We sell cameras and mounts for survey and rescue drones from a catalogue, and our customers want day and thermal pictures from one unit.
Please design a three-axis gimbal with a 30x day camera and a thermal camera, to hang under a drone.

1. Both cameras look the same way. The thermal picture is 640 × 512. Aim holds steady to 0.1 mrad.
2. Yaw turns without end, pitch goes from 25° up to straight down, roll 40° each way, all at 100°/s or more.
3. At most 130 mm wide, 155 mm deep and 200 mm high. While yawing, nothing passes 90 mm from the yaw axis, where the landing legs stand.
4. At most 1.1 kg.
5. It clips to our aircraft shoe by hand. The shoe has two fixed hooks, left and right, 8 mm wide, with tips 17.8 mm from the yaw axis and bearing faces 7.6 mm below the mating face. Its keys need slots 7 mm wide in front and 11.6 mm behind, 2 mm deep. A 12-way plug for a 5 × 14.6 mm opening sits in the middle, with guide pins for 1.6 mm holes 19.7 mm apart. Some customers bolt it on instead: four M3 screws on 15.76 × 30.1 mm, entering 3 mm.
6. Supply is 24 V (12 to 28 V), 16 W on average and 30 W at peak. Video leaves by Ethernet, and commands come by RS232.
7. It survives a 100 N knock on the camera head, downwards or sideways.
8. It flies in rain showers and sun, from -10 to 40 °C. It is never immersed.
9. Bearings and other wearing parts can be replaced.
10. We expect 300 a year. This is a premium product: performance comes before cost, but tooling must make sense at that number.

We have CNC mills and lathes, printers and a sheet laser, and regular suppliers for moulding, casting, springs, rubber, circuit boards, plating and paint.

**Design reasoning**

## What the brief fixes

Three needs pull against each other: a long 30x lens, a 90 mm swing and 1.1 kg. The 0.1 mrad aim rules out play in the drives. The 100 N knock acts about 130 mm below the mount, or 187 mm at the ball's lowest point, so it sizes the bearings, arm and latches far more than the weight does.

## Fitting two cameras inside the swing

The day camera is a lens and sensor module without a case, 44 × 48 × 82 mm and 158 g. The thermal core is 21 mm square and sits below it, with the optical axes 38.5 mm apart. They fill a ball of 115 mm, cut to flats 80 mm apart. Yaw comes first, then a sloping arm, a roll motor behind the ball, a yoke, and pitch across the ball.

| Choice | Taken | Alternative | Why it loses |
|---|---|---|---|
| Cameras | stacked | side by side | The cradle's inside grows from 44.8 to about 67 mm, and the unit to about 140 mm wide; limit 130 |
| Day camera | bare module | cased block, 50 × 60 × 90 mm, 255 g | Its half diagonal is 59.6 mm, beyond the shell's inside; 980 - 158 + 255 = 1,077 g before ball and yoke grow |
| Ball's place | 12 mm ahead of yaw | on the yaw axis | The roll drum swings at 91 mm instead of 80; limit 90 |
| Pitch support | both sides | motor side only | A downward knock puts 100 × 40.9 / 9.6 = 426 N on one small bearing; with an idler, each side takes about half the knock |
| Arm | 41° slope | square bracket | Between the same points it is about 82 mm long instead of 58, and bends more |
| Drives | direct | geared | 0.1° of backlash is 1.7 mrad, seventeen times the allowed error |

The forward offset also lets the ball balance the roll motor. At full roll the side rings pass 1.6 mm under the hub.

## Three direct drives

Needed torque is taken as 1 mm of imbalance plus reaching 100°/s in 0.1 s (17.5 rad/s²). Moving masses and radii are estimates; yaw's mass errs high, as it counts most of the fixed base.

| Axis | Mass at radius | Needed | Motor, rated / peak |
|---|---|---|---|
| Yaw | 0.97 kg, 50 mm | 0.010 + 0.042 = 0.052 N m | 0.09 / 0.25 |
| Roll | 0.7 kg, 50 mm | 0.007 + 0.031 = 0.038 N m | 0.09 / 0.25 |
| Pitch | 0.5 kg, 40 mm | 0.005 + 0.014 = 0.019 N m | 0.05 / 0.15 |

Slip ring drag may add 0.02 N m to yaw, which still leaves it inside its rating.

Frameless motors are built straight into the joints. A hollow shaft carries the steel bell and magnets; an aluminium carrier holds two bearings inside and the stator outside. A nut clamps the inner rings on a spacer ground 0.02 mm short, which sets the preload. The nut also carries the encoder's ring magnet. Yaw and roll share every motor piece but shaft, carrier and bearing spacer.

The large bearings are 6802, with a static rating of about 1,250 N. The roll bearings' centres are 10.8 mm apart, and a sideways knock through the ball's centre puts 100 × 77.6 / 10.8 = 719 N on the front one. At the ball's front, with the cameras down, it puts 100 × 135.1 / 10.8 = 1,251 N there, which leaves no margin. The roll bearings must therefore stand further apart before release; the drum's added length has to be worked out. On yaw, 10.8 mm would bear a knock through the ball's centre, with 100 × 86.7 / 10.8 = 803 N on the front bearing, but not one at the ball's lowest point, with 100 × 144.2 / 10.8 = 1,335 N. The yaw bearings therefore stand 19 mm apart, for 100 × 152.4 / 19 = 802 N and a margin of 1.56. This costs 8.2 mm of height, and gives yaw its own shaft, carrier and spacer. More spacing would raise the whole unit further; for this knock I accept the margin.

## Arm, yoke and stops

The arm is 18 × 5.8 mm on its slope and lies 72.4 mm from the ball's centre, so a sideways knock twists it with 7.2 N m. An open cable channel would be weak in torsion. The leads therefore run in two lanes with a 4.4 mm rib between them, and a stainless cover is bonded over both. Hub, slope and roll drum are one 7075 piece.

The yoke's legs are 16 mm high and 5.8 mm thick, and clear the ball by 1.2 mm. Roll stops on a lug at 50° and pitch on a 3 mm pin, each 5° beyond its controlled range.

## Holding the shoe

Two sprung latches catch the hooks. Their barbs have a 6° wedge underneath that draws the lid up tight. In a downward knock the ball's 12 mm offset levers the lid's rear edge against the shoe. Each latch then carries (100 × 32.5 / 20.5 + 10) / 2 = 84 N, and the wedge pushes it inwards with 84 × tan 6° = 8.8 N, against about 7 N of spring. A sideways knock at the ball's lowest point is harder: it puts 100 × 187.1 / 37.9 = 494 N on one latch, or 52 N inwards. Friction must hold the rest in both cases, so it needs a test. PTFE may not give the (52 - 7) / 494 = 0.09 that the sideways knock asks, and the unit would then fall from the air. A lock, set by hand after clipping, must block both latches' way inwards; its room in the base has to be worked out, and so has its play, since the wedge turns 0.1 mm of height into 0.95 mm of latch travel. The model has no such lock yet, and must not be released without it. Bolted on, the worst M3 screw sees about 270 N in such a knock, and the lid's single front screw about 460 N.

## Pieces at 300 a year

No casting or moulding tool pays at this number, so shapes suit bar, plate and standard cutters.

| Pieces | Material | Process |
|---|---|---|
| Arm, yoke | aluminium 7075-T6 | milled |
| Motor shafts, nuts, bearing spacers | 7075-T6 | turned; shafts also drilled, nuts slotted |
| Rotor bells | free-cutting steel | turned, painted |
| Stator carriers, bezel, thermal ring, board spacers | 6061-T6 | turned; carriers also drilled |
| Upper base, yaw housing | 6061-T6 | turned, milled |
| Lid, side rings, roll cap, cradle, thermal bracket | 6061-T6 | milled |
| Ball shells, side covers | 6061-T6 | turned, milled, painted white |
| Latches | 7075-T6 | milled, hard anodised, PTFE |
| Latch springs | stainless 304 | coiled |
| Trunnion | stainless 303 | turned, milled |
| Latch plate, arm cover | stainless 304 | laser-cut |
| Hub cover; trim weight | 5052-H32; brass | laser-cut |
| Slip ring bush | acetal | milled |
| Seals; heat pad | foam; silicone | laser-cut |
| Five circuit boards | FR4 | etched, populated, varnished |

Bought: motors, bearings, encoder magnets, slip ring, both cameras, video module, windows, connectors, wave washer, sleeving, screws and pins.

## Power and signals across endless yaw

A twelve-way slip ring crosses yaw. A slotted acetal bush turns its rotor by two flats and floats both ways, so misalignment does not load the capsule. The supply is doubled over two contacts a pole. Power and control go down one lane and one yoke leg, data down the other, and both enter the ball through the hollow pitch bores.

Each joint has the same drive board. All motors at peak with the cameras would draw 3.8 A at 24 V, so the controller holds the sum to 30 W. At 12 V peak torque halves but stays above rated.

## Rain out, heat out

Collars on the ball reach into the side rings and form a labyrinth; silicone fills the shell seam and foam seals the lenses. The video module passes its heat through a pad to the grooved rear shell.

## Assembly and service

1. Build the yaw motor into its housing, and slip ring and latches into the upper base. Join the two, then add power board and lid.
2. Lay the arm's leads, bond its cover, and fit roll motor, yoke and cap.
3. Place the bush, screw the arm to the yaw shaft, join the plugs and close the hub cover.
4. Build the ball round its cradle, slide it onto one yoke tongue, then fit the idler ring from the side.
5. Balance, cover and calibrate.

The motors' bearing rings are pressed or clamped, never bonded. The idler's inner ring is bonded to its trunnion, so those two are replaced together. The slip ring unplugs under the hub cover.

## Check against the brief

| Need | Verdict |
|---|---|
| 1 Cameras | Met: 30x and 640 × 512. Dowel play allows 2 × 0.02 / 21 = 0.11° between them; calibration removes the rest |
| 1 Steadiness | To be tested. The slim arm's first modes are estimated at 40 to 50 Hz, which limits the control loop |
| 2 Travel | Met: endless; 30° up, 90° down; ±45° |
| 2 Speed | Motors chosen for 120°/s; to be tested |
| 3 Size | Met: 117.8 × 138.3 × 187.1 mm; about 120 wide and 189 high when rolled, 146 deep with the cameras down; swing 80 mm. Limits 130 × 155 × 200 and 90 mm, which leave the longer roll drum 9 mm to grow |
| 4 Mass | Met: 980 g, which leaves 120 g for the latches' lock, the data lead's plug pair and the longer roll drum |
| 5 Shoe and bolts | Fit met: latches retract 2.5 mm and clear the hooks by 0.9 mm; key slots, socket and screw pattern have the brief's sizes, and the M3 threads are 3.5 mm deep for 3 |
| 6 Power | 30 W held by control; the 16 W average is to be tested. Cameras and video take 7.5 W of it. 12 to 28 V met: at 12 V the motors keep their rated torque and the cameras' 9 V converter still has input enough; the input is clamped at 45 V, and the parts behind bear 50 V or more |
| 6 Links | Met: two pairs for 100 Mbit Ethernet and one for RS232 cross the slip ring |
| 7 Knock | Bearings hold by the sums above for a knock through the ball's centre, and the front yaw bearing also for one at the ball's lowest point. Missed by the front roll bearing at the ball's front, until its pair is spaced wider. Missed by the latches, which may slip off the hooks in a low sideways knock until they have their lock. Knocks low on the ball, and the arm, yoke, stops, windows and latches, are to be tested |
| 8 Weather | To be tested; it sheds rain but is not watertight. Heat isn't shown: the ball's temperature in sun at 40 °C has to be worked out |
| 9 Wearing parts | Met for bearings, latches and slip ring, with the idler bearing and trunnion changed as a pair. Missed for the data lead: it twists at the roll joint but lies under the arm's bonded cover. A plug pair under the roll cap must split it there; the room above the drive board, beside its sockets, has to be worked out. The model has no such pair yet, and needs it before release |
| 10 Volume, cost | No dedicated forming tools; not costed |

design.py (build123d, millimetres) builds the pieces and their assembly, and ends with product, the parts list, where each made piece names the folder of its shop programs. Its other words: bodies: what moves as one, the first standing still; joins: how the copies of a body hold; joints: a tree, each at 0 in the pose drawn; stops: copies that meet at the end of a range; springs: their two ends; cables: drawn only; order: each copy with the way it comes from, and how far; show: about six seconds of the product at work; stands: false if it is held, hung or bolted down; mounted: what a wall, door or bench holds; yearly: how many are made in a year; spec: the ratings, loads, sizes and flows of such a product; drives: what moves each axis; tools: tool points with their payload. Part 1 of 3:

FILE: design.py
"""Three-axis gimbal with a 30x day camera and a thermal camera, to hang under a drone.

The cameras look along -Y. Yaw turns about Z, roll about Y, pitch about X.
"""
from math import asin, cos, degrees, hypot, radians, sin, sqrt, tan
from types import SimpleNamespace

from build123d import *


# ---- Skeleton, measured from the ball's centre
WIDTH, DEPTH, HEIGHT = 117.8, 138.3, 187.1
BALL_R, BALL_FLAT, BALL_FACE = 57.5, 40, 50
TOP, REAR = HEIGHT - BALL_R, DEPTH - BALL_FACE
YAW_Y = 12
YAW_FACE, ROLL_FACE, PITCH_FACE = 71.6, 62.5, 25.3      # the motors' output faces
ROLL_RANGE, PITCH_UP, PITCH_DOWN, OVERRUN = 45, 30, 90, 5

# ---- Screws and fits
PITCHES = {1.6: 0.35, 2: 0.4, 2.5: 0.45, 3: 0.5}
CLEAR = {1.6: 1.8, 2: 2.2, 2.5: 2.7}
SINK, SMALL_SINK = 4.5, 3.6                  # ISO 10642 M2 head, ISO 7046 M1.6 head
PLAY, EDGE, CORNER = 0.05, 0.3, 1.6          # pilots, lead-in chamfers, milled corners
BOND = 0.02                                  # play of a bearing ring that is bonded or floats, and of a dowel
FIT, BELL_GRIP = 0.01, 0.04                  # a motor bearing's grip in its carrier and play on its shaft; a bell's grip on its flange
PIN_D, PIN_L, PIN_GRIP = 3, 8, 0.02          # ISO 2338 m6 stop pin, and its hole's undersize

# ---- Motors: heights count from the output face toward the fixed side
# Two 6802 bearings each. TALL is for yaw: all behind its stator stands 8.2 higher, so its bearings are 19 apart
LARGE, TALL = [SimpleNamespace(stator=36, stack=7, bell=40, skirt=14, bore=12.8, bolts=32, pilot=16, tube=26,
                               shaft=15, race=24, width=5, land=1.1, front=1.8, rise=rise) for rise in (0, 8.2)]
SMALL = SimpleNamespace(stator=28, stack=5, bell=33, skirt=13.2, bore=7, bolts=17.4, pilot=11, tube=17.5,
                        shaft=10, race=15, width=4, land=0.9, front=4, rise=0)        # two 6700 bearings
BELL_WALL, BELL_RIB, AIR_GAP, POLES, SLOTS = 0.8, 0.4, 0.2, 14, 12
FLANGE_TOP, FLANGE_WEB, WELL_D, WELL_NECK, PILOT_H, OUTPUT_WEB, BUTTON_SEAT = 3.5, 1.5, 27.6, 14.8, 1, 1.6, 5
RIB_D, RIB_LOW, RIB_TOP = 11, 16.8, 17.6     # in the yaw shaft's bore: the slip ring's bush stops on it
STATOR_TOP, COIL = 12.5, 1.5
CARRIER_D, CARRIER_LOW, CARRIER_TOP, CARRIER_PILOT, CARRIER_END = 36.4, 14.5, 17.5, 26, 18.6
CARRIER_BOLTS, CARRIER_TURN, LEAD_D, TIP_ROOM = 31.6, 22.5, 3, 2.5
NUT_D, NUT_COLLAR, NUT_LOW, NUT_TOP, NUT_PITCH, NUT_SLOT, RELIEF = 17, 19, 17.6, 20.2, 0.5, 2, 0.9
TRACK_D, TRACK_LOW, TRACK_H, TRACK_ROOM, SENSOR_R = 23, 18.3, 2, 24, 13.5      # the encoder's ring magnet gives its sensor 21 to 100 mT
WEB_TOP, BOARD_SEAT, BOSS_R = 19.5, 20.7, 2.2
DRIVE_D, DRIVE_BORE, DRIVE_BOLTS, BOARD_T = 38, 13.4, 32, 1
DRIVE_SOCKETS = {"in": (0, -13.6), "out": (11.5, 6.1), "motor": (0, 10.2)}
POST_Y, SLEEVE_D, SLEEVE_BORE, LEAD_SLEEVE_L = -17, 3.2, 2.2, 5

# ---- Base: heights count from the underside of the upper base's floor, the housing's from the yaw motor's rise above its output face
BASE_D, BASE_Z, BASE_SKIRT, BASE_FLOOR, BASE_ROOM = 45, 108.9, 1, 2, 42.2
HOUSING_D, HOUSING_LOW, HOUSING_ROOM, HOUSING_BOLTS, BELL_ROOM = 43, 5, 39.2, 38, 40.8
HOUSING_TOP = BASE_Z - YAW_FACE - TALL.rise
LID_D, LID_T, LID_PROUD, NOTCH_DEPTH, NOTCH_Y, LID_BOSS_Y = 43.3, 3.5, 2, 2, 16.6, 17
LID_SEAT = TOP - BASE_Z - LID_T
BASE_RIM = TOP - BASE_Z - LID_PROUD
FRONT_NOTCH, REAR_NOTCH, HOOK_X, HOOK_W, HOOK_FLARE = 7, 11.6, 15, 12.2, 12
LID_SCREWS = [(0, -19), (-2.7, 19), (2.7, 19)]
MOUNT_X, MOUNT_Y = 15.76, 30.1               # aircraft face: 4 x M3, 3.5 deep
SOCKET_W, SOCKET_L, SOCKET_SUNK, GUIDE_PITCH, GUIDE_D = 5, 14.6, 0.7, 19.7, 1.6
BUTTON_W, BUTTON_H, BUTTON_R, BUTTON_LOW, BUTTON_TIP = 11, 4.5, 1, 3, 27.5
LATCH_TAIL, TAIL_LEAD, BLADE_IN, BLADE_OUT, BARB_X, LATCH_STOP = 11.6, 1, 15.5, 17.4, 19.4, 19.6
LATCH_STEP, BARB_LOW, BARB_NOSE, LATCH_TOP, LATCH_TRAVEL = 9.3, 13, 13.6, 18.2, 2.5
BARB_RAMP, BARB_WEDGE = 25, 6                # degrees of the lead-in from upright, and of the underside from level
SPRING_D, SPRING_WIRE, SPRING_COILS, SPRING_FREE = 3.8, 0.55, 12, 15.2                 # 6 N at rest, 11 N pressed
SPRING_HOLE, SPRING_IN, SPRING_OUT, SPRING_LEAD = 4, 2.5, 14.5, 0.5
SPRING_Z = BUTTON_LOW + BUTTON_H / 2
DECK_X, DECK_Y, DECK_TOP, DECK_POST, PLATE_T = 15.3, 10, 7.6, 3.5, 1
PLATE_SCREWS, LEAD_SLOT, BUS_HOLE = [(9, 7.8), (-9, -7.8)], (3.2, 9), (7.9, -14.7)
POWER_W, POWER_L, POWER_SEAT, POWER_BOLTS, LEDGE_Y = 25, 33.4, 11.5, 29.2, 12.2
POWER_SOCKETS = {"bus": (0, -8.9), "data": (0, 8.9), "yaw": (6.4, -1.4)}
SLIP_D, SLIP_L, SLIP_FLANGE, SLIP_T, SLIP_BOLTS, SLIP_ROTOR, SLIP_STUB = 12.4, 19.5, 24, 1.5, 19, 5, 4
SLIP_SEAT, SLIP_FLATS, SLIP_FLAT_L = 0.6, 4, 3.6                                       # across the rotor's two flats, and their length
SLIP_END = SLIP_SEAT - SLIP_L - SLIP_STUB

# ---- Slip ring's coupling: heights count from the yaw motor's output face
BUSH_FLOAT, BUSH_END_PLAY, BUSH_BORE, BUSH_WEB, BUSH_LEAD = 0.3, 0.2, 7, 4, 0.5
BUSH_SLOT, BUSH_SHOULDER, BUSH_TOP = SLIP_FLATS + 2 * PLAY, RIB_LOW - BUSH_END_PLAY, RIB_TOP - BUSH_END_PLAY
DOG_W, DOG_T, DOG_SPAN, DOG_R, DOG_PLAY = 4, 1.6, 22, 0.5, 0.2
KEYWAY_L, KEYWAY_DEPTH = 25, 3

# ---- Arm: its slope's faces count from the ball's centre
HUB_D, HUB_LOW, HUB_ROOM, HUB_WEB = 44, 61.5, 38.6, 4.5
ARM_W, ARM_SLOPE, ARM_IN, ARM_OUT, ARM_CHAMFER, BLEND, CROTCH_R = 18, 41, 69.5, 75.3, 2, 3.2, 2.6
CHAMFER_RUN = (-12, 48)
SEAT_W, SEAT_D, SEAT_DEPTH, SEAT_END = 15, 41.6, 1, 36
LANE, LANE_W, ARM_ROOF, HUB_BOLTS = 3.5, 2.6, 2.4, 34.6
TRUNK_PLUG, INLINE_PLUG, INLINE_X, INLINE_Y = (9.2, 9, 2.8), (7.6, 8, 2.6), 4.8, 24
STRIP_T, STRIP_GAP, STRIP_SCREW, STRIP_HOLE, STRIP_THREAD = SEAT_DEPTH, 0.2, 25.5, 2, 2.8
DRUM_D, DRUM_FRONT, LIP_D, LIP_FRONT, DRUM_ROOM, DRUM_BOLTS = 46.4, 72, 42.6, 68, 41, 40.8
CAP_T, CAP_SKIN, CAP_ROOM, CAP_THREAD, DRUM_BOSS = 2, 1, 43.6, 4.8, 2.7
ROLL_LUG = 3                                 # how far the roll stop overlaps the yoke
DRUM_END, CAP_EDGE = REAR - CAP_T, 0.4
TUNNEL_D, TUNNEL_W, TUNNEL_N, TUNNEL_MOUTH = 3, 2 * LANE + LANE_W, 72.4, (28.5, 35.4)  # the leads' plugs pass it

# ---- Yoke, rings and side covers
YOKE_IN, YOKE_OUT, YOKE_H, YOKE_PAD, YOKE_END = 58.7, 64.5, 16, 22.5, 42.6
WAY_W, WAY_FLOOR, WAY_BEND = 5, 61, 10.5
TONGUE_H, TONGUE_TIP, TONGUE_LEAD, TONGUE_SCREWS, TONGUE_Z = 14, 22.5, 1, (25.2, 34.6), 4.8
RING_D, RING_IN, RING_OUT, RING_BLEND, RING_RIM, RING_TOP = 79, 40.5, 45, 5, 2.4, 44.6
RING_WEB, RING_SKIN = PITCH_FACE + CARRIER_TOP, 0.6
COVER_D, COVER_WALL, COVER_FLAT, COVER_ROOM, COVER_BOLTS, COVER_BORE, COVER_HEAD = 75, 1.2, 0.6, 63, 68.4, 5, 46
TRUNNION_FLANGE, TRUNNION_T, TRUNNION_NECK, STOP_DISC, STOP_LOW, STOP_TOP = 32, 2.4, 12, 23, 12.2, 14.7
TRUNNION_SCREWS, IDLER_LOW, IDLER_SEAT, IDLER_TOP, IDLER_BOSS, PITCH_PIN = (10, 25), 15.5, 20.2, 21.2, 26.2, 10.3
TRIM_D, TRIM_BORE, TRIM_T, TRIM_BOLTS, IDLER_PLUG_Y = 40, 27, 2, 32, 11

# ---- Ball: the seats of windows and rings, and most of the grooves' run
FRONT_IN, REAR_IN, FACE_IN, INNER_BLEND = 55.9, 55.3, 47.5, 4
SIDE_IN, COLLAR_BORE, COLLAR_D, COLLAR_END = 38.8, CARRIER_D + 1.2, 40, RING_WEB - 0.5
LAP_R, LAP_H, LAP_X, LAP_GAP, LUG_X, LUG_Z, LUG_R = 56.65, 1.5, 28, 0.2, 32, 35.9, 2.5
SCALLOP_X, SCALLOP_Z, SCALLOP_Y, SCALLOP_R = 33.3, 37.2, 3, 3.1
SHELL_SCREW, SHELL_HEAD, SHELL_BORE, SEAM = (35.8, 39.8), 13.3, 5.2, 0.1
ZOOM_Z, BEZEL_D, BEZEL_BODY, BEZEL_CLEAR, BEZEL_LIP, BEZEL_L, PANE_D, PANE_T = 4, 46, 43.6, 39.5, 1, 3.5, 41.4, 1.5
THERMAL_Z, HOOD_D, HOOD_WALL, HOOD_END, THERMAL_FRONT = -34.5, 28.5, 1.55, 26.5, 30.5
THERMAL_RING_L, THERMAL_CLEAR, GERMANIUM_D, HOOD_THROAT = 3.2, 22.5, 24, 26
SEAL_T = 2                                   # foam, squeezed by 30 %
GROOVE_W, GROOVE_PITCH, GROOVE_ROOT, GROOVE_SAW = 1.5, 3.7, 56.3, 50
GROOVE_ARCS = [74] * 8 + [36] * 2            # degrees above and below the roll axis, from the middle out
SINK_D, SINK_Y, PAD_T, PAD_W = 18, 43, 2, 14
CRADLE_IN, CRADLE_LOW, CRADLE_HIGH, CRADLE_T, CRADLE_L = 22.4, -20, 28.4, 3, 34
EAR_T, EAR_R, EAR_ROOT, WAY_SLOT = 3, 2.2, 8, 3.2
ZOOM_W, ZOOM_H, ZOOM_NOSE, ZOOM_FRONT, ZOOM_SHOULDER, ZOOM_BACK, ZOOM_BOLTS = 44, 48, 42, -46.1, -25, 36, (34, 22)
ZOOM_SOCKET = (6, 28)
CORE_W, CORE_NOSE, CORE_FRONT, CORE_BACK, CORE_BOLTS = 21, -26.6, -12, 6, 16
BRACKET_W, BRACKET_T, BRACKET_LEDGE, FOOT_T, FOOT_END, FORK_W = 26, 2, 2, 2.6, 17, 9
FOOT_Y, FOOT_SCREWS, FOOT_DOWELS, DOWEL_D, DOWEL_L = 13.6, 12, 21, 2.5, 8              # ISO 2338 m6 dowels
SPACER_D, SPACER_H, VIDEO_W, VIDEO_BOLTS, VIDEO_T = 4, 2.5, 38, 34, 1.2
CONTROL_W, CONTROL_L, CONTROL_BOLTS = 46, 34, (38, 28)
CONTROL_SEAT = CRADLE_HIGH + CRADLE_T + SPACER_H
CONTROL_SOCKETS = {"bus": (19, -3), "data": (-18.6, -3), "video": (6, 12.6)}

LOW = (Align.CENTER, Align.CENTER, Align.MIN)
UP, DOWN = Rot(0, 0, 0), Rot(180, 0, 0)      # these six turn +Z that way
RIGHT, LEFT, BACK, FORE = Rot(0, 90, 0), Rot(0, -90, 0), Rot(-90, 0, 0), Rot(90, 0, 0)
# The arm's slope: X across, Y down the slope, Z away from the ball.
SLOPE = Rot(-ARM_SLOPE, 0, 0)


# ---- Helpers
def circle_of(d, count=4, first=45):
    """Points on a bolt circle."""
    return [(d / 2 * cos(radians(first + 360 * k / count)), d / 2 * sin(radians(first + 360 * k / count))) for k in range(count)]


def corners(width, length):
    return [(i * width / 2, j * length / 2) for i in (-1, 1) for j in (-1, 1)]


def at(points, z, way=UP, frame=UP):
    """Places at a height in a frame, with their Z pointing that way."""
    return [frame * Pos(x, y, z) * way for x, y in points]


def section(*points):
    """A half section through (radius, height) or (radius, height, chamfer)."""
    with BuildSketch(Plane.XZ) as sketch:
        Polygon(*[p[:2] for p in points], align=None)
        for r, z, size in (p for p in points if len(p) == 3):
            chamfer(sketch.vertices().sort_by_distance((r, z, 0))[0], size)
    return sketch.sketch


def hole(places, *steps, sink=0):
    """Holes down each place's -Z, in steps of (diameter, depth); sink: a 90 degree countersink before the last step."""
    points, top = [(0, 0)], 0
    for d, depth in steps:
        if sink and (d, depth) == steps[-1]:
            points += [(sink / 2, -top), (d / 2, -top - (sink - d) / 2), (d / 2, -depth)]
        else:
            points += [(d / 2, -top), (d / 2, -depth)]
        top = depth
    with BuildPart() as tool:
        revolve(section(*points, (0, -top)), Axis.Z)
    add([place * tool.part for place in places], mode=Mode.SUBTRACT)


def tapped(d, depth):
    """The steps of a blind tapped hole: thread, then room for the tap's lead."""
    return (d, depth), (d - PITCHES[d], depth + 2 * PITCHES[d])


def round_corners(sketch, radius, outer=True):
    """Rounds the outer (or the inner) corners of the sketch that is being built."""
    face = sketch.sketch_local
    filled = lambda v: sum(any(f.is_inside((v.X + x, v.Y + y, 0)) for f in face.faces()) for x, y in circle_of(0.2, 36, 3))
    fillet([v for v in face.vertices() if (filled(v) < 17 if outer else filled(v) > 19)], radius)


def sector(inner, outer, start, end):
    """A ring sector between two angles."""
    with BuildSketch() as sketch:
        Circle(outer)
        Circle(inner, mode=Mode.SUBTRACT)
        fan = [radians(start + (end - start) * k / 6) for k in range(7)]
        Polygon((0, 0), *[(2 * outer * cos(a), 2 * outer * sin(a)) for a in fan], align=None, mode=Mode.INTERSECT)
    return sketch.sketch


def make_ring(outer, inner, height):
    with BuildPart() as ring:
        Cylinder(outer / 2, height, align=LOW)
        Hole(inner / 2)
    return ring.part


def make_disc(d, height):
    with BuildPart() as disc:
        Cylinder(d / 2, height, align=LOW)
    return disc.part


# ---- Motor pieces, for either size
def rear_bearing(m):
    return NUT_LOW + m.rise - m.width


def abutment(m):
    """The radius of a shoulder that touches only a bearing's inner ring."""
    return m.shaft / 2 + m.land - 0.1


def shaft_section(m):
    bore, seat, pilot, relief = m.bore / 2, (m.shaft - FIT) / 2, (m.pilot - PLAY) / 2, m.shaft / 2 - 0.35
    flange = (m.bell + BELL_GRIP) / 2 - BELL_WALL
    nut_low, nut_top = NUT_LOW + m.rise, NUT_TOP + m.rise
    shoulder = [(seat, FLANGE_TOP)] if m is not SMALL else [(abutment(m), FLANGE_TOP), (abutment(m), m.front), (seat, m.front)]
    rib = [(bore, RIB_TOP), (RIB_D / 2, RIB_TOP), (RIB_D / 2, RIB_LOW), (bore, RIB_LOW)] if m is TALL else []
    return section((bore, -PILOT_H, EDGE), (pilot, -PILOT_H, EDGE), (pilot, 0), (flange, 0), (flange, FLANGE_TOP, EDGE), *shoulder,
                   (seat, nut_low - RELIEF), (relief, nut_low - RELIEF), (relief, nut_low), (seat, nut_low),
                   (seat, nut_top, EDGE), (bore, nut_top, EDGE), *rib)


def make_shaft(m):
    with BuildPart() as shaft:
        revolve(shaft_section(m), Axis.Z)
        if m is not SMALL:                                                        # a well takes the front bearing close to the load
            revolve(section((WELL_NECK / 2, FLANGE_TOP), (WELL_NECK / 2, m.front), (abutment(m), m.front), (abutment(m), FLANGE_WEB),
                            (WELL_D / 2, FLANGE_WEB), (WELL_D / 2, FLANGE_TOP)), Axis.Z, mode=Mode.SUBTRACT)
        hole(at(circle_of(m.bolts), FLANGE_TOP), (2.5, FLANGE_TOP))
    return shaft.part


def magnet_low(m):
    return STATOR_TOP - m.stack - 0.5


def bell_section(m):
    outer, inner = m.bell / 2, m.bell / 2 - BELL_WALL
    return section((inner, 0, EDGE), (outer, 0), (outer, m.skirt), (inner, m.skirt, EDGE), (inner, magnet_low(m)),
                   (inner - BELL_RIB, magnet_low(m)), (inner - BELL_RIB, FLANGE_TOP), (inner, FLANGE_TOP))


def make_bell(m):
    """The rotor's back iron, pressed on the shaft's flange as far as its rib."""
    with BuildPart() as bell:
        revolve(bell_section(m), Axis.Z)
    return bell.part


def carrier_section(m):
    race, tube, rib, pilot = (m.race - FIT) / 2, (m.tube - PLAY) / 2, m.race / 2 - m.land + 0.1, (CARRIER_PILOT - PLAY) / 2
    low, top, end = (z + m.rise for z in (CARRIER_LOW, CARRIER_TOP, CARRIER_END))
    mouth = [(race, end, EDGE)] if m is not SMALL else [(TRACK_ROOM / 2, CARRIER_END), (TRACK_ROOM / 2, NUT_LOW - 0.2), (race, NUT_LOW - 0.2, EDGE)]
    return section((race, m.front, EDGE), (tube, m.front, EDGE), (tube, STATOR_TOP), (tube + 0.5, STATOR_TOP),
                   (tube + 0.5, low), (CARRIER_D / 2, low, EDGE), (CARRIER_D / 2, top, EDGE),
                   (pilot, top), (pilot, end, EDGE), *mouth,
                   (race, rear_bearing(m)), (rib, rear_bearing(m)), (rib, m.front + m.width), (race, m.front + m.width))


def make_carrier(m):
    """Bearings inside, stator outside."""
    with BuildPart() as carrier:
        revolve(carrier_section(m), Axis.Z)
        hole(at(circle_of(CARRIER_BOLTS, 4, CARRIER_TURN), CARRIER_TOP + m.rise), (2, CARRIER_TOP - CARRIER_LOW))
        hole(at([(0, CARRIER_BOLTS / 2)], CARRIER_TOP + m.rise), (LEAD_D, CARRIER_TOP - CARRIER_LOW))
        hole(at(circle_of(DRIVE_BOLTS, 2, 0), CARRIER_TOP + m.rise), (TIP_ROOM, CARRIER_TOP - CARRIER_LOW))      # under the board's screws
    return carrier.part


def bearing_spacer_section(m):
    bore, low = (m.shaft + PLAY) / 2, m.front + m.width
    return section((bore, low), (abutment(m), low), (abutment(m), rear_bearing(m)), (bore, rear_bearing(m)))


def make_bearing_spacer(m):
    """Between the inner rings. It sets the preload: it is ground 0.02 shorter than its carrier's rib, and drawn as long"""
    with BuildPart() as spacer:
        revolve(bearing_spacer_section(m), Axis.Z)
    return spacer.part


def nut_section(m):
    seat = (NUT_D - PLAY) / 2
    return section((m.shaft / 2, NUT_LOW), (abutment(m), NUT_LOW), (abutment(m), NUT_LOW + EDGE), (NUT_COLLAR / 2, NUT_LOW + EDGE),
                   (NUT_COLLAR / 2, TRACK_LOW), (seat, TRACK_LOW), (seat, NUT_TOP, EDGE), (m.shaft / 2, NUT_TOP))


def make_nut(m):
    """Clamps inner rings and spacer solid; the encoder's magnet sits on its collar. Slotted for a pin spanner."""
    with BuildPart() as nut:
        revolve(nut_section(m), Axis.Z)
        with Locations((0, 0, NUT_TOP - 0.6)):
            Box(2 * NUT_D, NUT_SLOT, 1, align=LOW, mode=Mode.SUBTRACT)
    return nut.part


def make_stator(m):
    bore, low = m.tube / 2, STATOR_TOP - m.stack
    with BuildPart() as stator:
        with BuildSketch(Plane.XY.offset(low)):
            Circle(bore + 1.2)
            with PolarLocations(0, SLOTS):
                add(sector(m.stator / 2 - 0.8, m.stator / 2, -12, 12))
                Rectangle(m.stator / 2 - 0.4, 1.8, align=(Align.MIN, Align.CENTER))
            Circle(bore, mode=Mode.SUBTRACT)
        extrude(amount=m.stack)
        with BuildSketch(Plane.YZ.offset(bore + 1.3)):
            with Locations((0, low + m.stack / 2)):
                RectangleRounded(0.44 * bore + 0.4, m.stack + 2 * COIL, COIL)
        coil = extrude(amount=m.stator / 2 - bore - 2.4, mode=Mode.PRIVATE)
        with PolarLocations(0, SLOTS):
            add(coil)
    return stator.part


def make_magnets(m):
    with BuildPart() as magnets:
        with BuildSketch(Plane.XY.offset(magnet_low(m))):
            Circle(m.bell / 2 - BELL_WALL - PLAY / 2)
            Circle(m.stator / 2 + AIR_GAP, mode=Mode.SUBTRACT)
            with PolarLocations(m.stator / 2 + AIR_GAP, POLES):
                Rectangle(1.2, 1.6, mode=Mode.SUBTRACT)
        extrude(amount=m.stack + 1)
    return magnets.part


def make_inner_ring(m):
    return make_ring(m.shaft + 2 * m.land, m.shaft, m.width)


def make_outer_ring(m):
    """With its balls and shields, which lie a little below the ring's faces."""
    inner, land, outer = m.shaft / 2 + m.land + 0.05, m.race / 2 - m.land, m.race / 2
    with BuildPart() as ring:
        revolve(section((inner, 0.2), (land, 0.2), (land, 0), (outer, 0, 0.2), (outer, m.width, 0.2), (land, m.width),
                        (land, m.width - 0.2), (inner, m.width - 0.2)), Axis.Z)
    return ring.part


def output_seat(m, frame, wall):
    """Pilot bore and four button-head seats in a driven link whose wall lies below the frame."""
    hole(at([(0, 0)], 0, UP, frame), (m.pilot, wall + 3))
    hole(at(circle_of(m.bolts), -wall - 3, DOWN, frame), (BUTTON_SEAT, wall + 3 - OUTPUT_WEB), (CLEAR[2.5], wall + 3))


def carrier_seat(web_top, frame=UP):
    """In a web: the board's two bosses and post, the carrier's pilot and screws, and the way for the motor's leads."""
    with Locations(*at([*circle_of(DRIVE_BOLTS, 2, 0), (0, POST_Y)], web_top, UP, frame)):
        Cylinder(BOSS_R, BOARD_SEAT - web_top, align=LOW)
    hole(at(circle_of(DRIVE_BOLTS, 2, 0), BOARD_SEAT, UP, frame), (2, BOARD_SEAT - CARRIER_TOP))
    hole(at([(0, 0)], web_top, UP, frame), (CARRIER_PILOT, web_top - CARRIER_TOP))
    hole(at(circle_of(CARRIER_BOLTS, 4, CARRIER_TURN), web_top, UP, frame), (CLEAR[2], web_top - CARRIER_TOP), sink=SINK)
    hole(at([(0, CARRIER_BOLTS / 2)], web_top, UP, frame), (LEAD_D, web_top - CARRIER_TOP))


def bossed_room(d, bolts, boss=BOSS_R, count=4, first=45):
    """A milled round room with screw bosses on its wall: the cutter's path, widened by its radius."""
    with BuildSketch() as room:
        Circle(d / 2 - CORNER)
        with PolarLocations(bolts / 2 + 2, count, first):
            SlotCenterToCenter(4, 2 * (boss + CORNER), mode=Mode.SUBTRACT)
        offset(amount=CORNER)
    return room.sketch


def board_room(d, bolts, boss, top, frame=UP):
    """A drive board's room in a housing; the board's bosses run on to the wall."""
    room = bossed_room(d, bolts, boss)
    extrude(frame * Pos(0, 0, BOARD_SEAT) * room, top - BOARD_SEAT, mode=Mode.SUBTRACT)
    floor = room & bossed_room(d, DRIVE_BOLTS, BOSS_R, 2, 0) & bossed_room(d, -2 * POST_Y, BOSS_R, 1, 270)
    extrude(frame * Pos(0, 0, WEB_TOP) * floor, BOARD_SEAT - WEB_TOP, mode=Mode.SUBTRACT)
    carrier_seat(WEB_TOP, frame)


def make_drive_board():
    with BuildPart() as board:
        with BuildSketch() as outline:
            Circle(DRIVE_D / 2)
            with PolarLocations(HOUSING_BOLTS / 2, 4, 45):
                Circle(BOSS_R + 0.8, mode=Mode.SUBTRACT)
            with Locations((0, CARRIER_BOLTS / 2 + 3)):
                SlotCenterToCenter(6, LEAD_D, rotation=90, mode=Mode.SUBTRACT)
            round_corners(outline, 1.2)
        extrude(amount=BOARD_T)
        Hole(DRIVE_BORE / 2)
        hole(at(circle_of(DRIVE_BOLTS, 2, 0), BOARD_T), (CLEAR[2], BOARD_T))
    return board.part


# ---- Base
def yaw_housing_section():
    return section((BELL_ROOM / 2, HOUSING_LOW), (HOUSING_D / 2, HOUSING_LOW, 0.6), (HOUSING_D / 2, HOUSING_TOP, EDGE),
                   (CARRIER_PILOT / 2, HOUSING_TOP), (CARRIER_PILOT / 2, CARRIER_TOP, EDGE), (CARRIER_D / 2 + 0.2, CARRIER_TOP),
                   (CARRIER_D / 2 + 0.2, CARRIER_LOW), (BELL_ROOM / 2, CARRIER_LOW))


def make_yaw_housing():
    with BuildPart() as housing:
        revolve(yaw_housing_section(), Axis.Z)
        board_room(HOUSING_ROOM, HOUSING_BOLTS, BOSS_R, HOUSING_TOP)
        hole(at(circle_of(HOUSING_BOLTS), HOUSING_TOP), *tapped(2, 5))
    return housing.part


def upper_base_section():
    flange, spigot = (SLIP_FLANGE + PLAY) / 2, (HOUSING_D + PLAY) / 2
    return section((0, SLIP_SEAT), (flange, SLIP_SEAT), (flange, 0), (spigot, 0), (spigot, -BASE_SKIRT), (BASE_D / 2, -BASE_SKIRT, 0.6),
                   (BASE_D / 2, BASE_RIM, EDGE), (LID_D / 2 + PLAY, BASE_RIM), (LID_D / 2 + PLAY, LID_SEAT), (0, LID_SEAT))


def base_room(level):
    """The upper base's room: 0 above the board's ledges, 1 above the latch deck, 2 down to the floor."""
    with BuildSketch() as room:
        Circle(BASE_ROOM / 2)
        for side, width in ((-1, FRONT_NOTCH), (1, REAR_NOTCH)):
            with Locations((0, side * (LID_BOSS_Y + 5))):
                Rectangle(width, 10, mode=Mode.SUBTRACT)
            if level > 0:
                with Locations((0, side * (LEDGE_Y + 7.5))):
                    Rectangle(width, 15, mode=Mode.SUBTRACT)
            if level > 1:
                with Locations((0, side * DECK_Y)):
                    Rectangle(width, 10, mode=Mode.SUBTRACT)
        if level > 1:
            RectangleRounded(2 * DECK_X, 2 * DECK_Y, 3.5, mode=Mode.SUBTRACT)
        round_corners(room, CORNER)
        if level > 0:                                                         # the latches' stops; above them the aircraft's hooks pass
            Rectangle(2 * LATCH_STOP, BASE_D, mode=Mode.INTERSECT)
    return room.sketch


def spring_ways():
    """The springs' seats in the middle post are open above, and have a lead-in."""
    with BuildSketch() as ways:
        with GridLocations(2 * SPRING_IN + SPRING_HOLE, 0, 2, 1):
            RectangleRounded(SPRING_HOLE, SPRING_HOLE + 2 * CORNER, CORNER)
    return ways.sketch


def make_upper_base():
    with BuildPart() as base:
        revolve(upper_base_section(), Axis.Z)
        for level, floor in enumerate((POWER_SEAT, DECK_TOP, BASE_FLOOR)):
            extrude(Pos(0, 0, floor) * base_room(level), BASE_RIM, mode=Mode.SUBTRACT)
        with BuildSketch(Plane.XY.offset(BUTTON_LOW - PLAY)):                 # the latches' channels
            with GridLocations(DECK_POST + LATCH_STOP - 1, 0, 2, 1):
                RectangleRounded(LATCH_STOP - 1 - DECK_POST, BUTTON_W + 2 * PLAY, CORNER)
        extrude(amount=DECK_TOP, mode=Mode.SUBTRACT)
        for side, way in ((1, RIGHT), (-1, LEFT)):
            with BuildSketch(Plane(Pos(side * (LATCH_STOP - 1), 0, SPRING_Z) * way)):
                RectangleRounded(BUTTON_H + 2 * PLAY, BUTTON_W + 2 * PLAY, BUTTON_R + PLAY)
            extrude(amount=5, mode=Mode.SUBTRACT)
            hole([Pos(side * DECK_POST, 0, SPRING_Z) * way], (SPRING_HOLE, DECK_POST - SPRING_IN))
        extrude(Pos(0, 0, SPRING_Z) * spring_ways(), DECK_TOP - SPRING_Z, mode=Mode.SUBTRACT)
        extrude(Pos(0, 0, DECK_TOP - SPRING_LEAD) * spring_ways(), SPRING_LEAD, taper=-45, mode=Mode.SUBTRACT)
        with BuildSketch():                                                   # the leads' plugs pass these slots
            with Locations((0, 0), BUS_HOLE):
                SlotOverall(LEAD_SLOT[1], LEAD_SLOT[0], rotation=90)
        extrude(amount=DECK_TOP, mode=Mode.SUBTRACT)
        hole(at(circle_of(HOUSING_BOLTS), BASE_FLOOR), (CLEAR[2], BASE_FLOOR))
        hole(at(circle_of(SLIP_BOLTS, 2, 90), SLIP_SEAT, DOWN), *tapped(2, 4.6))
        hole(at(PLATE_SCREWS, DECK_TOP), *tapped(2, 4))
        hole(at(circle_of(POWER_BOLTS, 2, 90), POWER_SEAT), *tapped(2, 4))
        hole(at(LID_SCREWS, LID_SEAT), *tapped(2, 5))
    return base.part


def make_lid():
    """The aircraft face. Unequal notches at front and rear key it, and their screws lie flush; the aircraft's hooks enter the side notches."""
    flare = 8 * tan(radians(HOOK_FLARE))
    with BuildPart() as lid:
        Cylinder(LID_D / 2, LID_T, align=LOW)
        chamfer(lid.edges().filter_by(GeomType.CIRCLE).sort_by(Axis.Z)[-1], EDGE)
        with BuildSketch(Plane.XY.offset(LID_T - NOTCH_DEPTH)):
            for side, width in ((-1, FRONT_NOTCH), (1, REAR_NOTCH)):
                with Locations((0, side * (NOTCH_Y + 5))):
                    RectangleRounded(width, 10, CORNER)
        extrude(amount=LID_T, mode=Mode.SUBTRACT)
        with BuildSketch() as hooks:
            Polygon((HOOK_X, -HOOK_W / 2), (HOOK_X + 8, -HOOK_W / 2 - flare), (HOOK_X + 8, HOOK_W / 2 + flare), (HOOK_X, HOOK_W / 2), align=None)
            fillet(hooks.vertices().group_by(Axis.X)[0], 1.1)
            mirror(about=Plane.YZ)
        extrude(amount=LID_T, mode=Mode.SUBTRACT)
        with BuildSketch():                                                   # room for the pressed latches
            with GridLocations(2 * (BLADE_IN - LATCH_TRAVEL + 2.2), 0, 2, 1):
                RectangleRounded(5.4, HOOK_W, 1.1)
        extrude(amount=LID_T - NOTCH_DEPTH, mode=Mode.SUBTRACT)
        with BuildSketch():
            RectangleRounded(SOCKET_W, SOCKET_L, 1.1)
        extrude(amount=LID_T, mode=Mode.SUBTRACT)
        hole(at(corners(MOUNT_X, MOUNT_Y), LID_T), (3, LID_T))
        hole(at(circle_of(GUIDE_PITCH, 2, 90), LID_T), (GUIDE_D, LID_T))
        hole(at(LID_SCREWS, LID_T - NOTCH_DEPTH), (CLEAR[2], LID_T - NOTCH_DEPTH), sink=SINK)
    return lid.part


def barb():
    """Root, tip, nose and top of the latch's barb, as (x, z)."""
    return [(BLADE_OUT, BARB_LOW), (BARB_X, BARB_LOW + (BARB_X - BLADE_OUT) * tan(radians(BARB_WEDGE))),
            (BARB_X, BARB_NOSE), (BARB_X - (LATCH_TOP - BARB_NOSE) * tan(radians(BARB_RAMP)), LATCH_TOP)]


def make_latch():
    """Button, stop step, blade and barb in one: pressed in, it frees the aircraft's hook.

    That hook is 8 wide, reaches in to 17.8 from the axis and bears 7.6 below the lid's face, so the
    barb's wedge meets it before the latch reaches its stop, and draws the lid tight"""
    with BuildPart() as latch:
        with BuildSketch(Plane.XZ):
            Polygon((LATCH_TAIL, BUTTON_LOW), (LATCH_STOP, BUTTON_LOW), (LATCH_STOP, LATCH_STEP), (BLADE_OUT, LATCH_STEP), *barb(),
                    (BLADE_IN, LATCH_TOP), (BLADE_IN, BUTTON_LOW + BUTTON_H), (LATCH_TAIL, BUTTON_LOW + BUTTON_H), align=None)
        extrude(amount=BUTTON_W / 2, both=True)
        chamfer(latch.edges().filter_by(Axis.Z).group_by(Axis.X)[0], TAIL_LEAD)      # the tail fills its channel, under the latch plate
        with BuildSketch(Plane.YZ.offset(LATCH_STOP)):
            with Locations((0, SPRING_Z)):
                RectangleRounded(BUTTON_W, BUTTON_H, BUTTON_R)
        extrude(amount=BUTTON_TIP - LATCH_STOP)
        chamfer(latch.faces().sort_by(Axis.X)[-1].edges(), EDGE)
        with BuildSketch(Plane.YZ.offset(LATCH_TAIL)):                        # the spring drops in between the tail's two prongs
            with Locations((0, SPRING_Z)):
                Rectangle(SPRING_HOLE, BUTTON_H)
        extrude(amount=SPRING_OUT - LATCH_TAIL, mode=Mode.SUBTRACT)
    return latch.part


def make_latch_plate():
    """Holds latches and springs down, and stops the blades when they are pressed."""
    with BuildPart() as plate:
        with BuildSketch():
            RectangleRounded(2 * (BLADE_IN - LATCH_TRAVEL), 2 * DECK_Y + 2, 2)
            SlotOverall(2 * DECK_Y - 3, 5, rotation=90, mode=Mode.SUBTRACT)
            with Locations((BUS_HOLE[0], -DECK_Y - 2)):
                Circle(3, mode=Mode.SUBTRACT)
            with Locations(*PLATE_SCREWS):
                Circle(CLEAR[2] / 2, mode=Mode.SUBTRACT)
        extrude(amount=PLATE_T)
    return plate.part


def make_power_board():
    with BuildPart() as board:
        with BuildSketch() as outline:
            Rectangle(POWER_W, POWER_L)
            chamfer(outline.vertices(), 2)
        extrude(amount=BOARD_T)
        hole(at(circle_of(POWER_BOLTS, 2, 90), BOARD_T), (CLEAR[2], BOARD_T))
    return board.part


def make_socket():
    """Twelve-way aircraft socket with two guide bushes."""
    base, top = LID_SEAT - POWER_SEAT - BOARD_T - 0.3, TOP - BASE_Z - POWER_SEAT - BOARD_T - SOCKET_SUNK
    with BuildPart() as socket:
        with BuildSketch():
            RectangleRounded(SOCKET_W + 0.6, GUIDE_PITCH + 3.6, 1)
        extrude(amount=base)
        with BuildSketch():
            RectangleRounded(SOCKET_W - 0.3, SOCKET_L - 0.3, 1)
        extrude(amount=top)
        hole(at(circle_of(GUIDE_PITCH, 2, 90), base), (GUIDE_D, 3))
        hole(at([(x, 2 * k - 5) for x in (-1, 1) for k in range(6)], top), (0.6, 3))
    return socket.part


def make_slip_ring():
    with BuildPart() as capsule:
        revolve(section((0, 0), (SLIP_FLANGE / 2, 0), (SLIP_FLANGE / 2, -SLIP_T), (SLIP_D / 2, -SLIP_T), (SLIP_D / 2, -SLIP_L, EDGE),
                        (SLIP_ROTOR / 2 + PLAY, -SLIP_L), (SLIP_ROTOR / 2 + PLAY, -3), (0, -3)), Axis.Z)
        hole(at(circle_of(SLIP_BOLTS, 2, 90), 0), (CLEAR[2], SLIP_T))
    return capsule.part


def make_slip_rotor():
    """Its stub is driven by two flats."""
    with BuildPart() as rotor:
        Cylinder(SLIP_ROTOR / 2, SLIP_L + SLIP_STUB - 3.1, align=LOW)
        with GridLocations(0, SLIP_FLATS + SLIP_ROTOR, 1, 2):
            Box(SLIP_ROTOR, SLIP_ROTOR, SLIP_FLAT_L, align=LOW, mode=Mode.SUBTRACT)
    return rotor.part


def bush_slot():
    """Open to one side, so that the bush goes round the leads; the rotor's flats stay on its straight flanks."""
    closed_end = sqrt(SLIP_ROTOR**2 - SLIP_FLATS**2) / 2 + BUSH_FLOAT + CORNER
    with BuildSketch() as slot:
        with Locations((-closed_end, 0)):
            RectangleRounded(LARGE.bore, BUSH_SLOT, CORNER, align=(Align.MIN, Align.CENTER))
    return slot.sketch


def make_slip_bush():
    """An Oldham coupling that turns the slip ring's rotor: its slot takes the rotor's flats, and its two dogs lie square
    to that in the hub's keyway, so it floats both ways. It is shut in between the keyway's floor and the yaw shaft's rib."""
    with BuildPart() as bush:
        with BuildSketch(Plane.XY.offset(-KEYWAY_DEPTH)) as foot:
            Circle(LARGE.bore / 2 - BUSH_FLOAT)
            RectangleRounded(DOG_W, DOG_SPAN, DOG_R)
            round_corners(foot, CORNER, outer=False)
            add(bush_slot(), mode=Mode.SUBTRACT)
        extrude(amount=DOG_T)
        for bore, top in ((LARGE.bore, BUSH_SHOULDER), (RIB_D, BUSH_TOP)):    # the body in the shaft's bore, the nose in its rib
            with BuildSketch(Plane.XY.offset(DOG_T - KEYWAY_DEPTH)):
                Circle(bore / 2 - BUSH_FLOAT)
                add(bush_slot(), mode=Mode.SUBTRACT)
            extrude(amount=top + KEYWAY_DEPTH - DOG_T)
        chamfer(bush.faces().sort_by(Axis.Z)[-1].edges(), EDGE)
        hole(at([(0, 0)], -KEYWAY_DEPTH, DOWN), (BUSH_BORE, KEYWAY_DEPTH + BUSH_TOP - BUSH_WEB), sink=BUSH_BORE + 2 * BUSH_LEAD)
    return bush.part


def make_inline_plug(width, length, height):
    """A mated pair of wire-to-wire housings."""
    with BuildPart() as plug:
        Box(width, length, height, align=LOW)
        with Locations((0, 0, height)):
            Box(width, 0.3, 0.8, mode=Mode.SUBTRACT)
    return plug.part


# ---- Arm and roll drum
def on_slope(n, y=None, z=None):
    """Where the sloping face at n crosses a given y or z."""
    s, c = sin(radians(ARM_SLOPE)), cos(radians(ARM_SLOPE))
    return (y, (n - y * s) / c) if z is None else ((n - z * c) / s, z)


def along_slope(y, z):
    return y * cos(radians(ARM_SLOPE)) - z * sin(radians(ARM_SLOPE))


def blended(d):
    """A round end with the arm's width running from it along +Y."""
    with BuildSketch() as sketch:
        Circle(d / 2)
        Rectangle(ARM_W, 2 * DEPTH, align=(Align.CENTER, Align.MIN))
        round_corners(sketch, BLEND, outer=False)
    return sketch.sketch


KNEE = on_slope(ARM_IN + SEAT_DEPTH, z=HUB_LOW + SEAT_DEPTH)     # where the covers' seat turns down the slope
MITRE = on_slope(ARM_IN, z=HUB_LOW)                              # where the two covers meet
LANE_TOP = on_slope(ARM_OUT - ARM_ROOF, z=YAW_FACE - HUB_WEB)
DRUM = Pos(0, ROLL_FACE, 0) * BACK                               # the roll motor's frame


def lanes(start, end):
    """One for each harness; the rib between them keeps the arm stiff in torsion."""
    with BuildSketch() as sketch:
        with Locations(*[(x, (start + end) / 2) for x in (-LANE, LANE)]):
            SlotOverall(end - start, LANE_W, rotation=90)
    return sketch.sketch


def hub_keyway():
    """Across the hub's pilot bore, under the yaw shaft's flange: it drives the slip ring's bush"""
    with BuildSketch() as keyway:
        with Locations((0, YAW_Y)):
            RectangleRounded(DOG_W + DOG_PLAY, KEYWAY_L, CORNER)
    return keyway.sketch


def roll_lug():
    """The roll stop: the yoke's band meets its flanks"""
    with BuildSketch() as lug:
        add(sector(BELL_ROOM / 2, DRUM_D / 2 - 0.1, 60, 120))
        for side in (-1, 1):
            Rectangle(2 * DRUM_D, YOKE_H, rotation=side * (ROLL_RANGE + OVERRUN), mode=Mode.SUBTRACT)
        fillet(lug.vertices(), 0.4)
    return lug.sketch


def make_arm():
    """Hub, slope and roll drum in one piece."""
    lip, front = LIP_FRONT - ROLL_FACE, DRUM_FRONT - ROLL_FACE
    with BuildPart() as arm:
        with BuildSketch(Plane.YZ) as side:
            Polygon((YAW_Y - HUB_D, HUB_LOW), MITRE, on_slope(ARM_IN, z=DRUM_D / 2), (DRUM_FRONT, DRUM_D / 2), (DRUM_FRONT, -DRUM_D),
                    (DRUM_END, -DRUM_D), on_slope(ARM_OUT, y=DRUM_END), on_slope(ARM_OUT, z=YAW_FACE), (YAW_Y - HUB_D, YAW_FACE), align=None)
            round_corners(side, CROTCH_R, outer=False)                        # the crotch over the drum runs straight across
        extrude(amount=DRUM_D, both=True)
        with BuildPart(mode=Mode.INTERSECT):
            extrude(Pos(0, YAW_Y, HUB_LOW - 16) * blended(HUB_D), 30)
            extrude(Pos(0, REAR, 0) * FORE * blended(DRUM_D), 36)
        start, end = CHAMFER_RUN                                              # the upper edges' chamfers run out below the hub
        for x in (-ARM_W / 2 - 0.5, ARM_W / 2 + 0.5):
            for n, width in ((ARM_OUT - ARM_CHAMFER - 0.45, 0.1), (ARM_OUT + 0.5, 2 * ARM_CHAMFER + 2)):
                with BuildSketch(Plane(SLOPE * Pos(x, (start + end) / 2, n))):
                    SlotCenterToCenter(end - start, width, rotation=90)
            loft(ruled=True, mode=Mode.SUBTRACT)
        # Hub: cover seat, room and the yaw shaft's seat
        with BuildSketch(Plane.XY.offset(HUB_LOW - 4)):
            with Locations((0, YAW_Y)):
                Circle(SEAT_D / 2)
                RectangleRounded(SEAT_W, KNEE[0] + CORNER - YAW_Y, CORNER, align=(Align.CENTER, Align.MIN))
        extrude(amount=4 + SEAT_DEPTH, mode=Mode.SUBTRACT)
        with BuildSketch(Plane.XY.offset(HUB_LOW)):
            with Locations((0, YAW_Y)):
                add(bossed_room(HUB_ROOM, HUB_BOLTS, BOSS_R, 2, 0))
            add(lanes(YAW_Y, LANE_TOP[0] + LANE_W / 2))
        extrude(amount=YAW_FACE - HUB_WEB - HUB_LOW, mode=Mode.SUBTRACT)
        output_seat(LARGE, Pos(0, YAW_Y, YAW_FACE), HUB_WEB)
        extrude(Pos(0, 0, YAW_FACE) * hub_keyway(), -KEYWAY_DEPTH, mode=Mode.SUBTRACT)
        extrude(Pos(0, 0, YAW_FACE - BUSH_LEAD) * hub_keyway(), BUSH_LEAD, taper=-45, mode=Mode.SUBTRACT)
        hole(at(circle_of(HUB_BOLTS, 2, 0), HUB_LOW + SEAT_DEPTH, DOWN, Pos(0, YAW_Y)), *tapped(1.6, 3.5))
        # Slope: cover seat, cable lanes, and the tunnel into the drum with its mouth
        start = along_slope(*KNEE) - CORNER
        with BuildSketch(Plane(SLOPE * Pos(0, start, ARM_IN - 1))):
            RectangleRounded(SEAT_W, SEAT_END - start, CORNER, align=(Align.CENTER, Align.MIN))
        extrude(amount=1 + SEAT_DEPTH, mode=Mode.SUBTRACT)
        extrude(SLOPE * Pos(0, 0, ARM_OUT - ARM_ROOF) * lanes(along_slope(*LANE_TOP) - LANE_W / 2, TUNNEL_MOUTH[1] - 2), -5, mode=Mode.SUBTRACT)
        start, end = TUNNEL_MOUTH
        with BuildSketch(Plane(SLOPE * Pos(0, start, TUNNEL_N + TUNNEL_D / 2))):
            RectangleRounded(TUNNEL_W, end - start, LANE_W / 2, align=(Align.CENTER, Align.MIN))
        extrude(amount=-5, mode=Mode.SUBTRACT)
        with BuildSketch(Plane(SLOPE * Pos(0, end - LANE_W / 2, TUNNEL_N) * BACK)):
            SlotOverall(TUNNEL_W, TUNNEL_D)
        extrude(amount=20, mode=Mode.SUBTRACT)
        hole(at([(0, STRIP_SCREW)], ARM_IN + SEAT_DEPTH, DOWN, SLOPE), *tapped(1.6, STRIP_THREAD))
        # Drum: stop lug and lip, the motor's room from the front, the board's from behind
        with BuildSketch(Plane(DRUM * Pos(0, 0, lip))):
            add(roll_lug())
            Circle(LIP_D / 2)
            offset(amount=CORNER)
            offset(amount=-CORNER)
        extrude(amount=front - lip)
        extrude(DRUM * Pos(0, 0, -ROLL_LUG) * roll_lug(), lip + ROLL_LUG)
        hole([DRUM * Pos(0, 0, lip) * DOWN], (BELL_ROOM, CARRIER_LOW - lip), (CARRIER_D + 0.4, CARRIER_TOP - lip),
             (CARRIER_PILOT, WEB_TOP - lip), sink=CARRIER_PILOT + 2 * EDGE)
        board_room(DRUM_ROOM, DRUM_BOLTS, DRUM_BOSS, DRUM_END - ROLL_FACE, DRUM)
        hole(at(circle_of(DRUM_BOLTS), DRUM_END, UP, BACK), *tapped(2, CAP_THREAD))
    return arm.part


def make_arm_cover():
    """Bonded into the slope over the laid leads, it closes the arm's section; its screw holds it while the epoxy cures.
    Its outer face lies on z = 0, and y runs down the slope."""
    start, end = along_slope(*MITRE) + STRIP_GAP, SEAT_END - STRIP_GAP
    with BuildPart() as cover:
        with BuildSketch():
            with Locations((0, start)):
                RectangleRounded(SEAT_W - 2 * STRIP_GAP, end - start, CORNER, align=(Align.CENTER, Align.MIN))
        extrude(amount=STRIP_T)
        hole(at([(0, STRIP_SCREW)], 0, DOWN), (STRIP_HOLE, STRIP_T), sink=SMALL_SINK)
    return cover.part


def make_hub_cover():
    """Over the yaw shaft's screws and the slip ring's plugs."""
    with BuildPart() as cover:
        with BuildSketch():
            Circle(SEAT_D / 2 - STRIP_GAP)
            Rectangle(SEAT_W - 2 * STRIP_GAP, MITRE[0] - YAW_Y - STRIP_GAP, align=(Align.CENTER, Align.MIN))
        extrude(amount=STRIP_T)
        hole(at(circle_of(HUB_BOLTS, 2, 0), 0, DOWN), (STRIP_HOLE, STRIP_T), sink=SMALL_SINK)
    return cover.part


def make_roll_cap():
    ear = on_slope(ARM_OUT, y=DRUM_END)[1]
    with BuildPart() as cap:
        with BuildSketch() as outline:
            Circle(DRUM_D / 2)
            RectangleRounded(ARM_W - 2 * ARM_CHAMFER, ear, 1.2, align=(Align.CENTER, Align.MAX))
            round_corners(outline, CORNER, outer=False)
        extrude(amount=CAP_T)
        chamfer(cap.faces().sort_by(Axis.Z)[-1].edges(), CAP_EDGE)
        extrude(bossed_room(CAP_ROOM, DRUM_BOLTS, DRUM_BOSS), CAP_T - CAP_SKIN, mode=Mode.SUBTRACT)
        hole(at(circle_of(DRUM_BOLTS), CAP_T), (CLEAR[2], CAP_T), sink=SINK)
    return cap.part


# ---- Yoke
def way_outline():
    """The floor of the cable way in the yoke's inner face."""
    with BuildSketch() as way:
        Circle(WAY_FLOOR)
        Rectangle(2 * RING_WEB + 0.4, 2 * YOKE_OUT, mode=Mode.INTERSECT)
        fillet(way.vertices(), WAY_BEND)
    return way.sketch


def make_yoke():
    lean = degrees(asin(YOKE_PAD / hypot(YOKE_PAD, ROLL_FACE))) + 90 - degrees(asin(YOKE_OUT / hypot(YOKE_PAD, ROLL_FACE)))
    touch = (YOKE_OUT * sin(radians(lean)), YOKE_OUT * cos(radians(lean)))
    corner, inner = (RING_OUT, sqrt(YOKE_OUT**2 - RING_OUT**2)), (RING_IN, sqrt(YOKE_IN**2 - RING_IN**2))
    with BuildPart() as yoke:
        with BuildSketch() as plan:
            with BuildLine():
                Polyline((0, YOKE_IN), (0, ROLL_FACE), (YOKE_PAD, ROLL_FACE), touch)
                RadiusArc(touch, corner, YOKE_OUT)
                Polyline(corner, (RING_OUT, YOKE_END), (RING_WEB, YOKE_END), (RING_WEB, TONGUE_TIP), (RING_IN, TONGUE_TIP), inner)
                RadiusArc(inner, (0, YOKE_IN), -YOKE_IN)
            make_face()
            fillet([plan.vertices().sort_by_distance((*p, 0))[0] for p in (corner, inner)], BLEND)
            mirror(about=Plane.YZ)
        extrude(amount=YOKE_H / 2, both=True)
        with Locations(*[(0, YOKE_END / 2, side * TONGUE_H) for side in (-1, 1)]):       # the tongues are lower than the band
            Box(2 * RING_OUT, YOKE_END, TONGUE_H, mode=Mode.SUBTRACT)
        chamfer(yoke.edges().filter_by(Axis.X).group_by(Axis.Y)[0], TONGUE_LEAD)
        with BuildSketch(Plane.XZ.offset(-ROLL_FACE)) as boss:
            Circle(LARGE.bell / 2)
            Rectangle(2 * YOKE_PAD - 1, YOKE_H)
            fillet([v for v in boss.vertices() if abs(hypot(v.X, v.Y) - LARGE.bell / 2) < 1e-6], CORNER)
        extrude(amount=ROLL_FACE - YOKE_IN)
        extrude(way_outline(), WAY_W / 2, both=True, mode=Mode.SUBTRACT)
        output_seat(LARGE, Pos(0, ROLL_FACE, 0) * BACK, ROLL_FACE - YOKE_IN)
        for way in (RIGHT, LEFT):
            hole(at(tongue_screws(), RING_WEB, UP, way), (2, RING_WEB - RING_IN))
    return yoke.part


def tongue_screws():
    return [(side * TONGUE_Z, y) for y in TONGUE_SCREWS for side in (-1, 1)]

def ring_body(idler=False):
    """What both side rings share. Heights count from the pitch motor's output face; the lug points along +Y."""
    low, web, top, rim = (x - PITCH_FACE for x in (RING_IN, RING_WEB, RING_TOP, RING_OUT))
    with BuildPart() as ring:
        with BuildSketch(Plane.XY.offset(low)) as outline:
            Circle(RING_D / 2)
            Rectangle(YOKE_H, RING_D, align=(Align.CENTER, Align.MIN))
            round_corners(outline, RING_BLEND, outer=False)
            with Locations((0, YOKE_END - 2 * PLAY)):
                Rectangle(RING_D, RING_D, align=(Align.CENTER, Align.MIN), mode=Mode.SUBTRACT)
        extrude(amount=rim - low)
        hole(at([(0, 0)], rim), (COVER_D + 2 * PLAY, rim - top))
        with BuildSketch(Plane.XY.offset(low)):
            add(bossed_room(RING_D - 2 * RING_RIM, COVER_BOLTS, 2.4))
            Rectangle(TONGUE_H + 2 * PLAY, RING_D, align=(Align.CENTER, Align.MIN))
            if idler:                                                         # its boss fills the ball's collar, as the carrier does on the other side
                Circle(CARRIER_D / 2, mode=Mode.SUBTRACT)
        extrude(amount=web - low, mode=Mode.SUBTRACT)
        chamfer([e for e in ring.edges().group_by(Axis.Z)[0].filter_by(Axis.Y) if abs(e.center().X) < TONGUE_H / 2 + 2 * PLAY], EDGE)
        with BuildSketch(Plane.XY.offset(web)):                               # the cable's way under the cover
            with Locations((0, TONGUE_SCREWS[0] + 0.8)):
                SlotOverall(11, WAY_SLOT, rotation=90)
        extrude(amount=top - web, mode=Mode.SUBTRACT)
        hole(at(tongue_screws(), top), (CLEAR[2], top - web), sink=SINK)
        hole(at(circle_of(COVER_BOLTS), top), (2, top - low))
    return ring.part


def ring_pockets():
    """They lighten the motor ring, and leave a skin that keeps water from its board"""
    with BuildSketch() as pockets:
        for start, end in ((-45, 5), (15, 65), (115, 165), (175, 225), (243, 297)):
            add(sector(21.5, 30.5, start, end))
        round_corners(pockets, 2.6)
    return pockets.sketch


def make_motor_ring():
    with BuildPart() as ring:
        add(ring_body())
        carrier_seat(RING_TOP - PITCH_FACE, Rot(0, 0, 180))
        extrude(Pos(0, 0, CARRIER_TOP + RING_SKIN) * ring_pockets(), RING_TOP - RING_WEB, mode=Mode.SUBTRACT)
    return ring.part


def make_idler_ring():
    with BuildPart() as ring:
        add(ring_body(idler=True))
        with Locations((0, 0, CARRIER_TOP)):
            Cylinder(IDLER_BOSS / 2, IDLER_TOP - CARRIER_TOP, align=LOW)
        low = RING_IN - PITCH_FACE
        hole(at([(0, 0)], low, DOWN), (SMALL.race + BOND, IDLER_SEAT - low), sink=SMALL.race + 2 * EDGE)
        hole(at([(0, 0)], IDLER_TOP), (SMALL.race - 2.4, IDLER_TOP - IDLER_SEAT))
        hole(at([(0, -PITCH_PIN)], IDLER_TOP), (PIN_D - PIN_GRIP, IDLER_TOP - low))
        hole(at(circle_of(TRIM_BOLTS, 2, 0), RING_TOP - PITCH_FACE), (2, RING_TOP - RING_IN))
    return ring.part


def cover_section():
    apex = WIDTH / 2 - RING_TOP
    with BuildSketch(Plane.XZ) as sketch:
        with Locations((0, apex - BALL_R)):
            Circle(BALL_R)
        Rectangle(COVER_D / 2, 2 * apex, align=(Align.MIN, Align.MIN), mode=Mode.INTERSECT)
        with BuildSketch(mode=Mode.SUBTRACT):
            with Locations((0, apex - BALL_R)):
                Circle(BALL_R - COVER_WALL)
            Rectangle(COVER_ROOM, 2 * (apex - COVER_WALL - COVER_FLAT), mode=Mode.INTERSECT)
    return sketch.sketch


def make_side_cover():
    with BuildPart() as cover:
        revolve(cover_section(), Axis.Z)
        hole(at(circle_of(COVER_BOLTS), COVER_HEAD - RING_TOP + 5), (COVER_BORE, 5), (CLEAR[2], 7), sink=SINK)
    return cover.part


def trunnion_section():
    bore, seat, pilot, neck = SMALL.bore / 2, (SMALL.shaft - BOND) / 2, (SMALL.pilot - PLAY) / 2, TRUNNION_NECK / 2
    return section((bore, -PILOT_H, EDGE), (pilot, -PILOT_H, EDGE), (pilot, 0), (TRUNNION_FLANGE / 2, 0), (TRUNNION_FLANGE / 2, TRUNNION_T),
                   (neck, TRUNNION_T), (neck, STOP_LOW), (STOP_DISC / 2, STOP_LOW), (STOP_DISC / 2, STOP_TOP), (abutment(SMALL), STOP_TOP),
                   (abutment(SMALL), IDLER_LOW), (seat, IDLER_LOW), (seat, IDLER_LOW + SMALL.width, EDGE), (bore, IDLER_LOW + SMALL.width, EDGE))


def make_trunnion():
    """The idler's hollow journal; the notch in its disc is the pitch stop."""
    more = OVERRUN + degrees(asin(PIN_D / 2 / PITCH_PIN))
    with BuildPart() as trunnion:
        revolve(trunnion_section(), Axis.Z)
        extrude(Pos(0, 0, STOP_LOW) * sector(PITCH_PIN - PIN_D / 2 - 0.4, STOP_DISC, -90 - PITCH_UP - more, -90 + PITCH_DOWN + more),
                STOP_TOP - STOP_LOW, mode=Mode.SUBTRACT)
        hole(at(corners(*TRUNNION_SCREWS), TRUNNION_T), (CLEAR[2], TRUNNION_T))
    return trunnion.part


def make_trim_weight():
    """Balances the pitch motor about the roll axis."""
    with BuildPart() as weight:
        with BuildSketch():
            Circle(TRIM_D / 2)
            Circle(TRIM_BORE / 2, mode=Mode.SUBTRACT)
            Rectangle(TONGUE_H + 2, TRIM_D, align=(Align.CENTER, Align.MIN), mode=Mode.SUBTRACT)
        extrude(amount=TRIM_T)
        hole(at(circle_of(TRIM_BOLTS, 2, 0), TRIM_T), (CLEAR[2], TRIM_T))
    return weight.part


# ---- Ball. The shells stand on their joint, with the pole along +Z
def shell_screws():
    return corners(2 * SHELL_SCREW[0], 2 * SHELL_SCREW[1])


def corner_blocks(x, y, radius):
    """Four blocks that reach out from the corners (x, y)."""
    with BuildSketch() as blocks:
        with GridLocations(2 * x + 30, 2 * y + 30, 2, 2):
            RectangleRounded(30, 30, radius)
    return blocks.sketch


def blend_creases(room):
    """Rounds the room's sharp edges as the ball mill leaves them."""
    sharp = []
    for edge in room.edges():
        middle = edge.position_at(0.5)
        normals = [f.normal_at(middle) for f in room.faces() if edge in f.edges()]
        if len(normals) == 2 and normals[0].dot(normals[1]) < 0.999 and middle.Z > 0.1 - LAP_H:
            sharp.append(edge)
    fillet(sharp, INNER_BLEND)


def between_walls(radius):
    """A round room that ends at the ball's side walls."""
    with BuildSketch() as room:
        Circle(radius)
        Rectangle(2 * SIDE_IN, 2 * BALL_R, mode=Mode.INTERSECT)
        fillet(room.vertices(), BLEND)
    return room.sketch


def side_collars(joint):
    """Each side wall has a collar that reaches into its ring: water that enters the gap runs round it and out below"""
    with BuildPart() as collars:
        with Locations(RIGHT):
            Cylinder(COLLAR_D / 2, 2 * COLLAR_END)
            Cylinder(BALL_R, 2 * SIDE_IN, mode=Mode.SUBTRACT)
        split(bisect_by=Plane.XY.offset(joint))
    return collars.part


def collar_bores():
    hole([way * Pos(0, 0, COLLAR_END) for way in (RIGHT, LEFT)], (COLLAR_BORE, COLLAR_END - SIDE_IN + 1))


def front_room_section():
    with BuildSketch(Plane.XZ) as sketch:
        Circle(FRONT_IN)
        with Locations((0, -LAP_H)):
            Rectangle(BALL_R, FACE_IN + LAP_H, align=(Align.MIN, Align.MIN), mode=Mode.INTERSECT)
        fillet(sketch.vertices().group_by(Axis.Y)[-1].sort_by(Axis.X)[-1], 6)
    return sketch.sketch
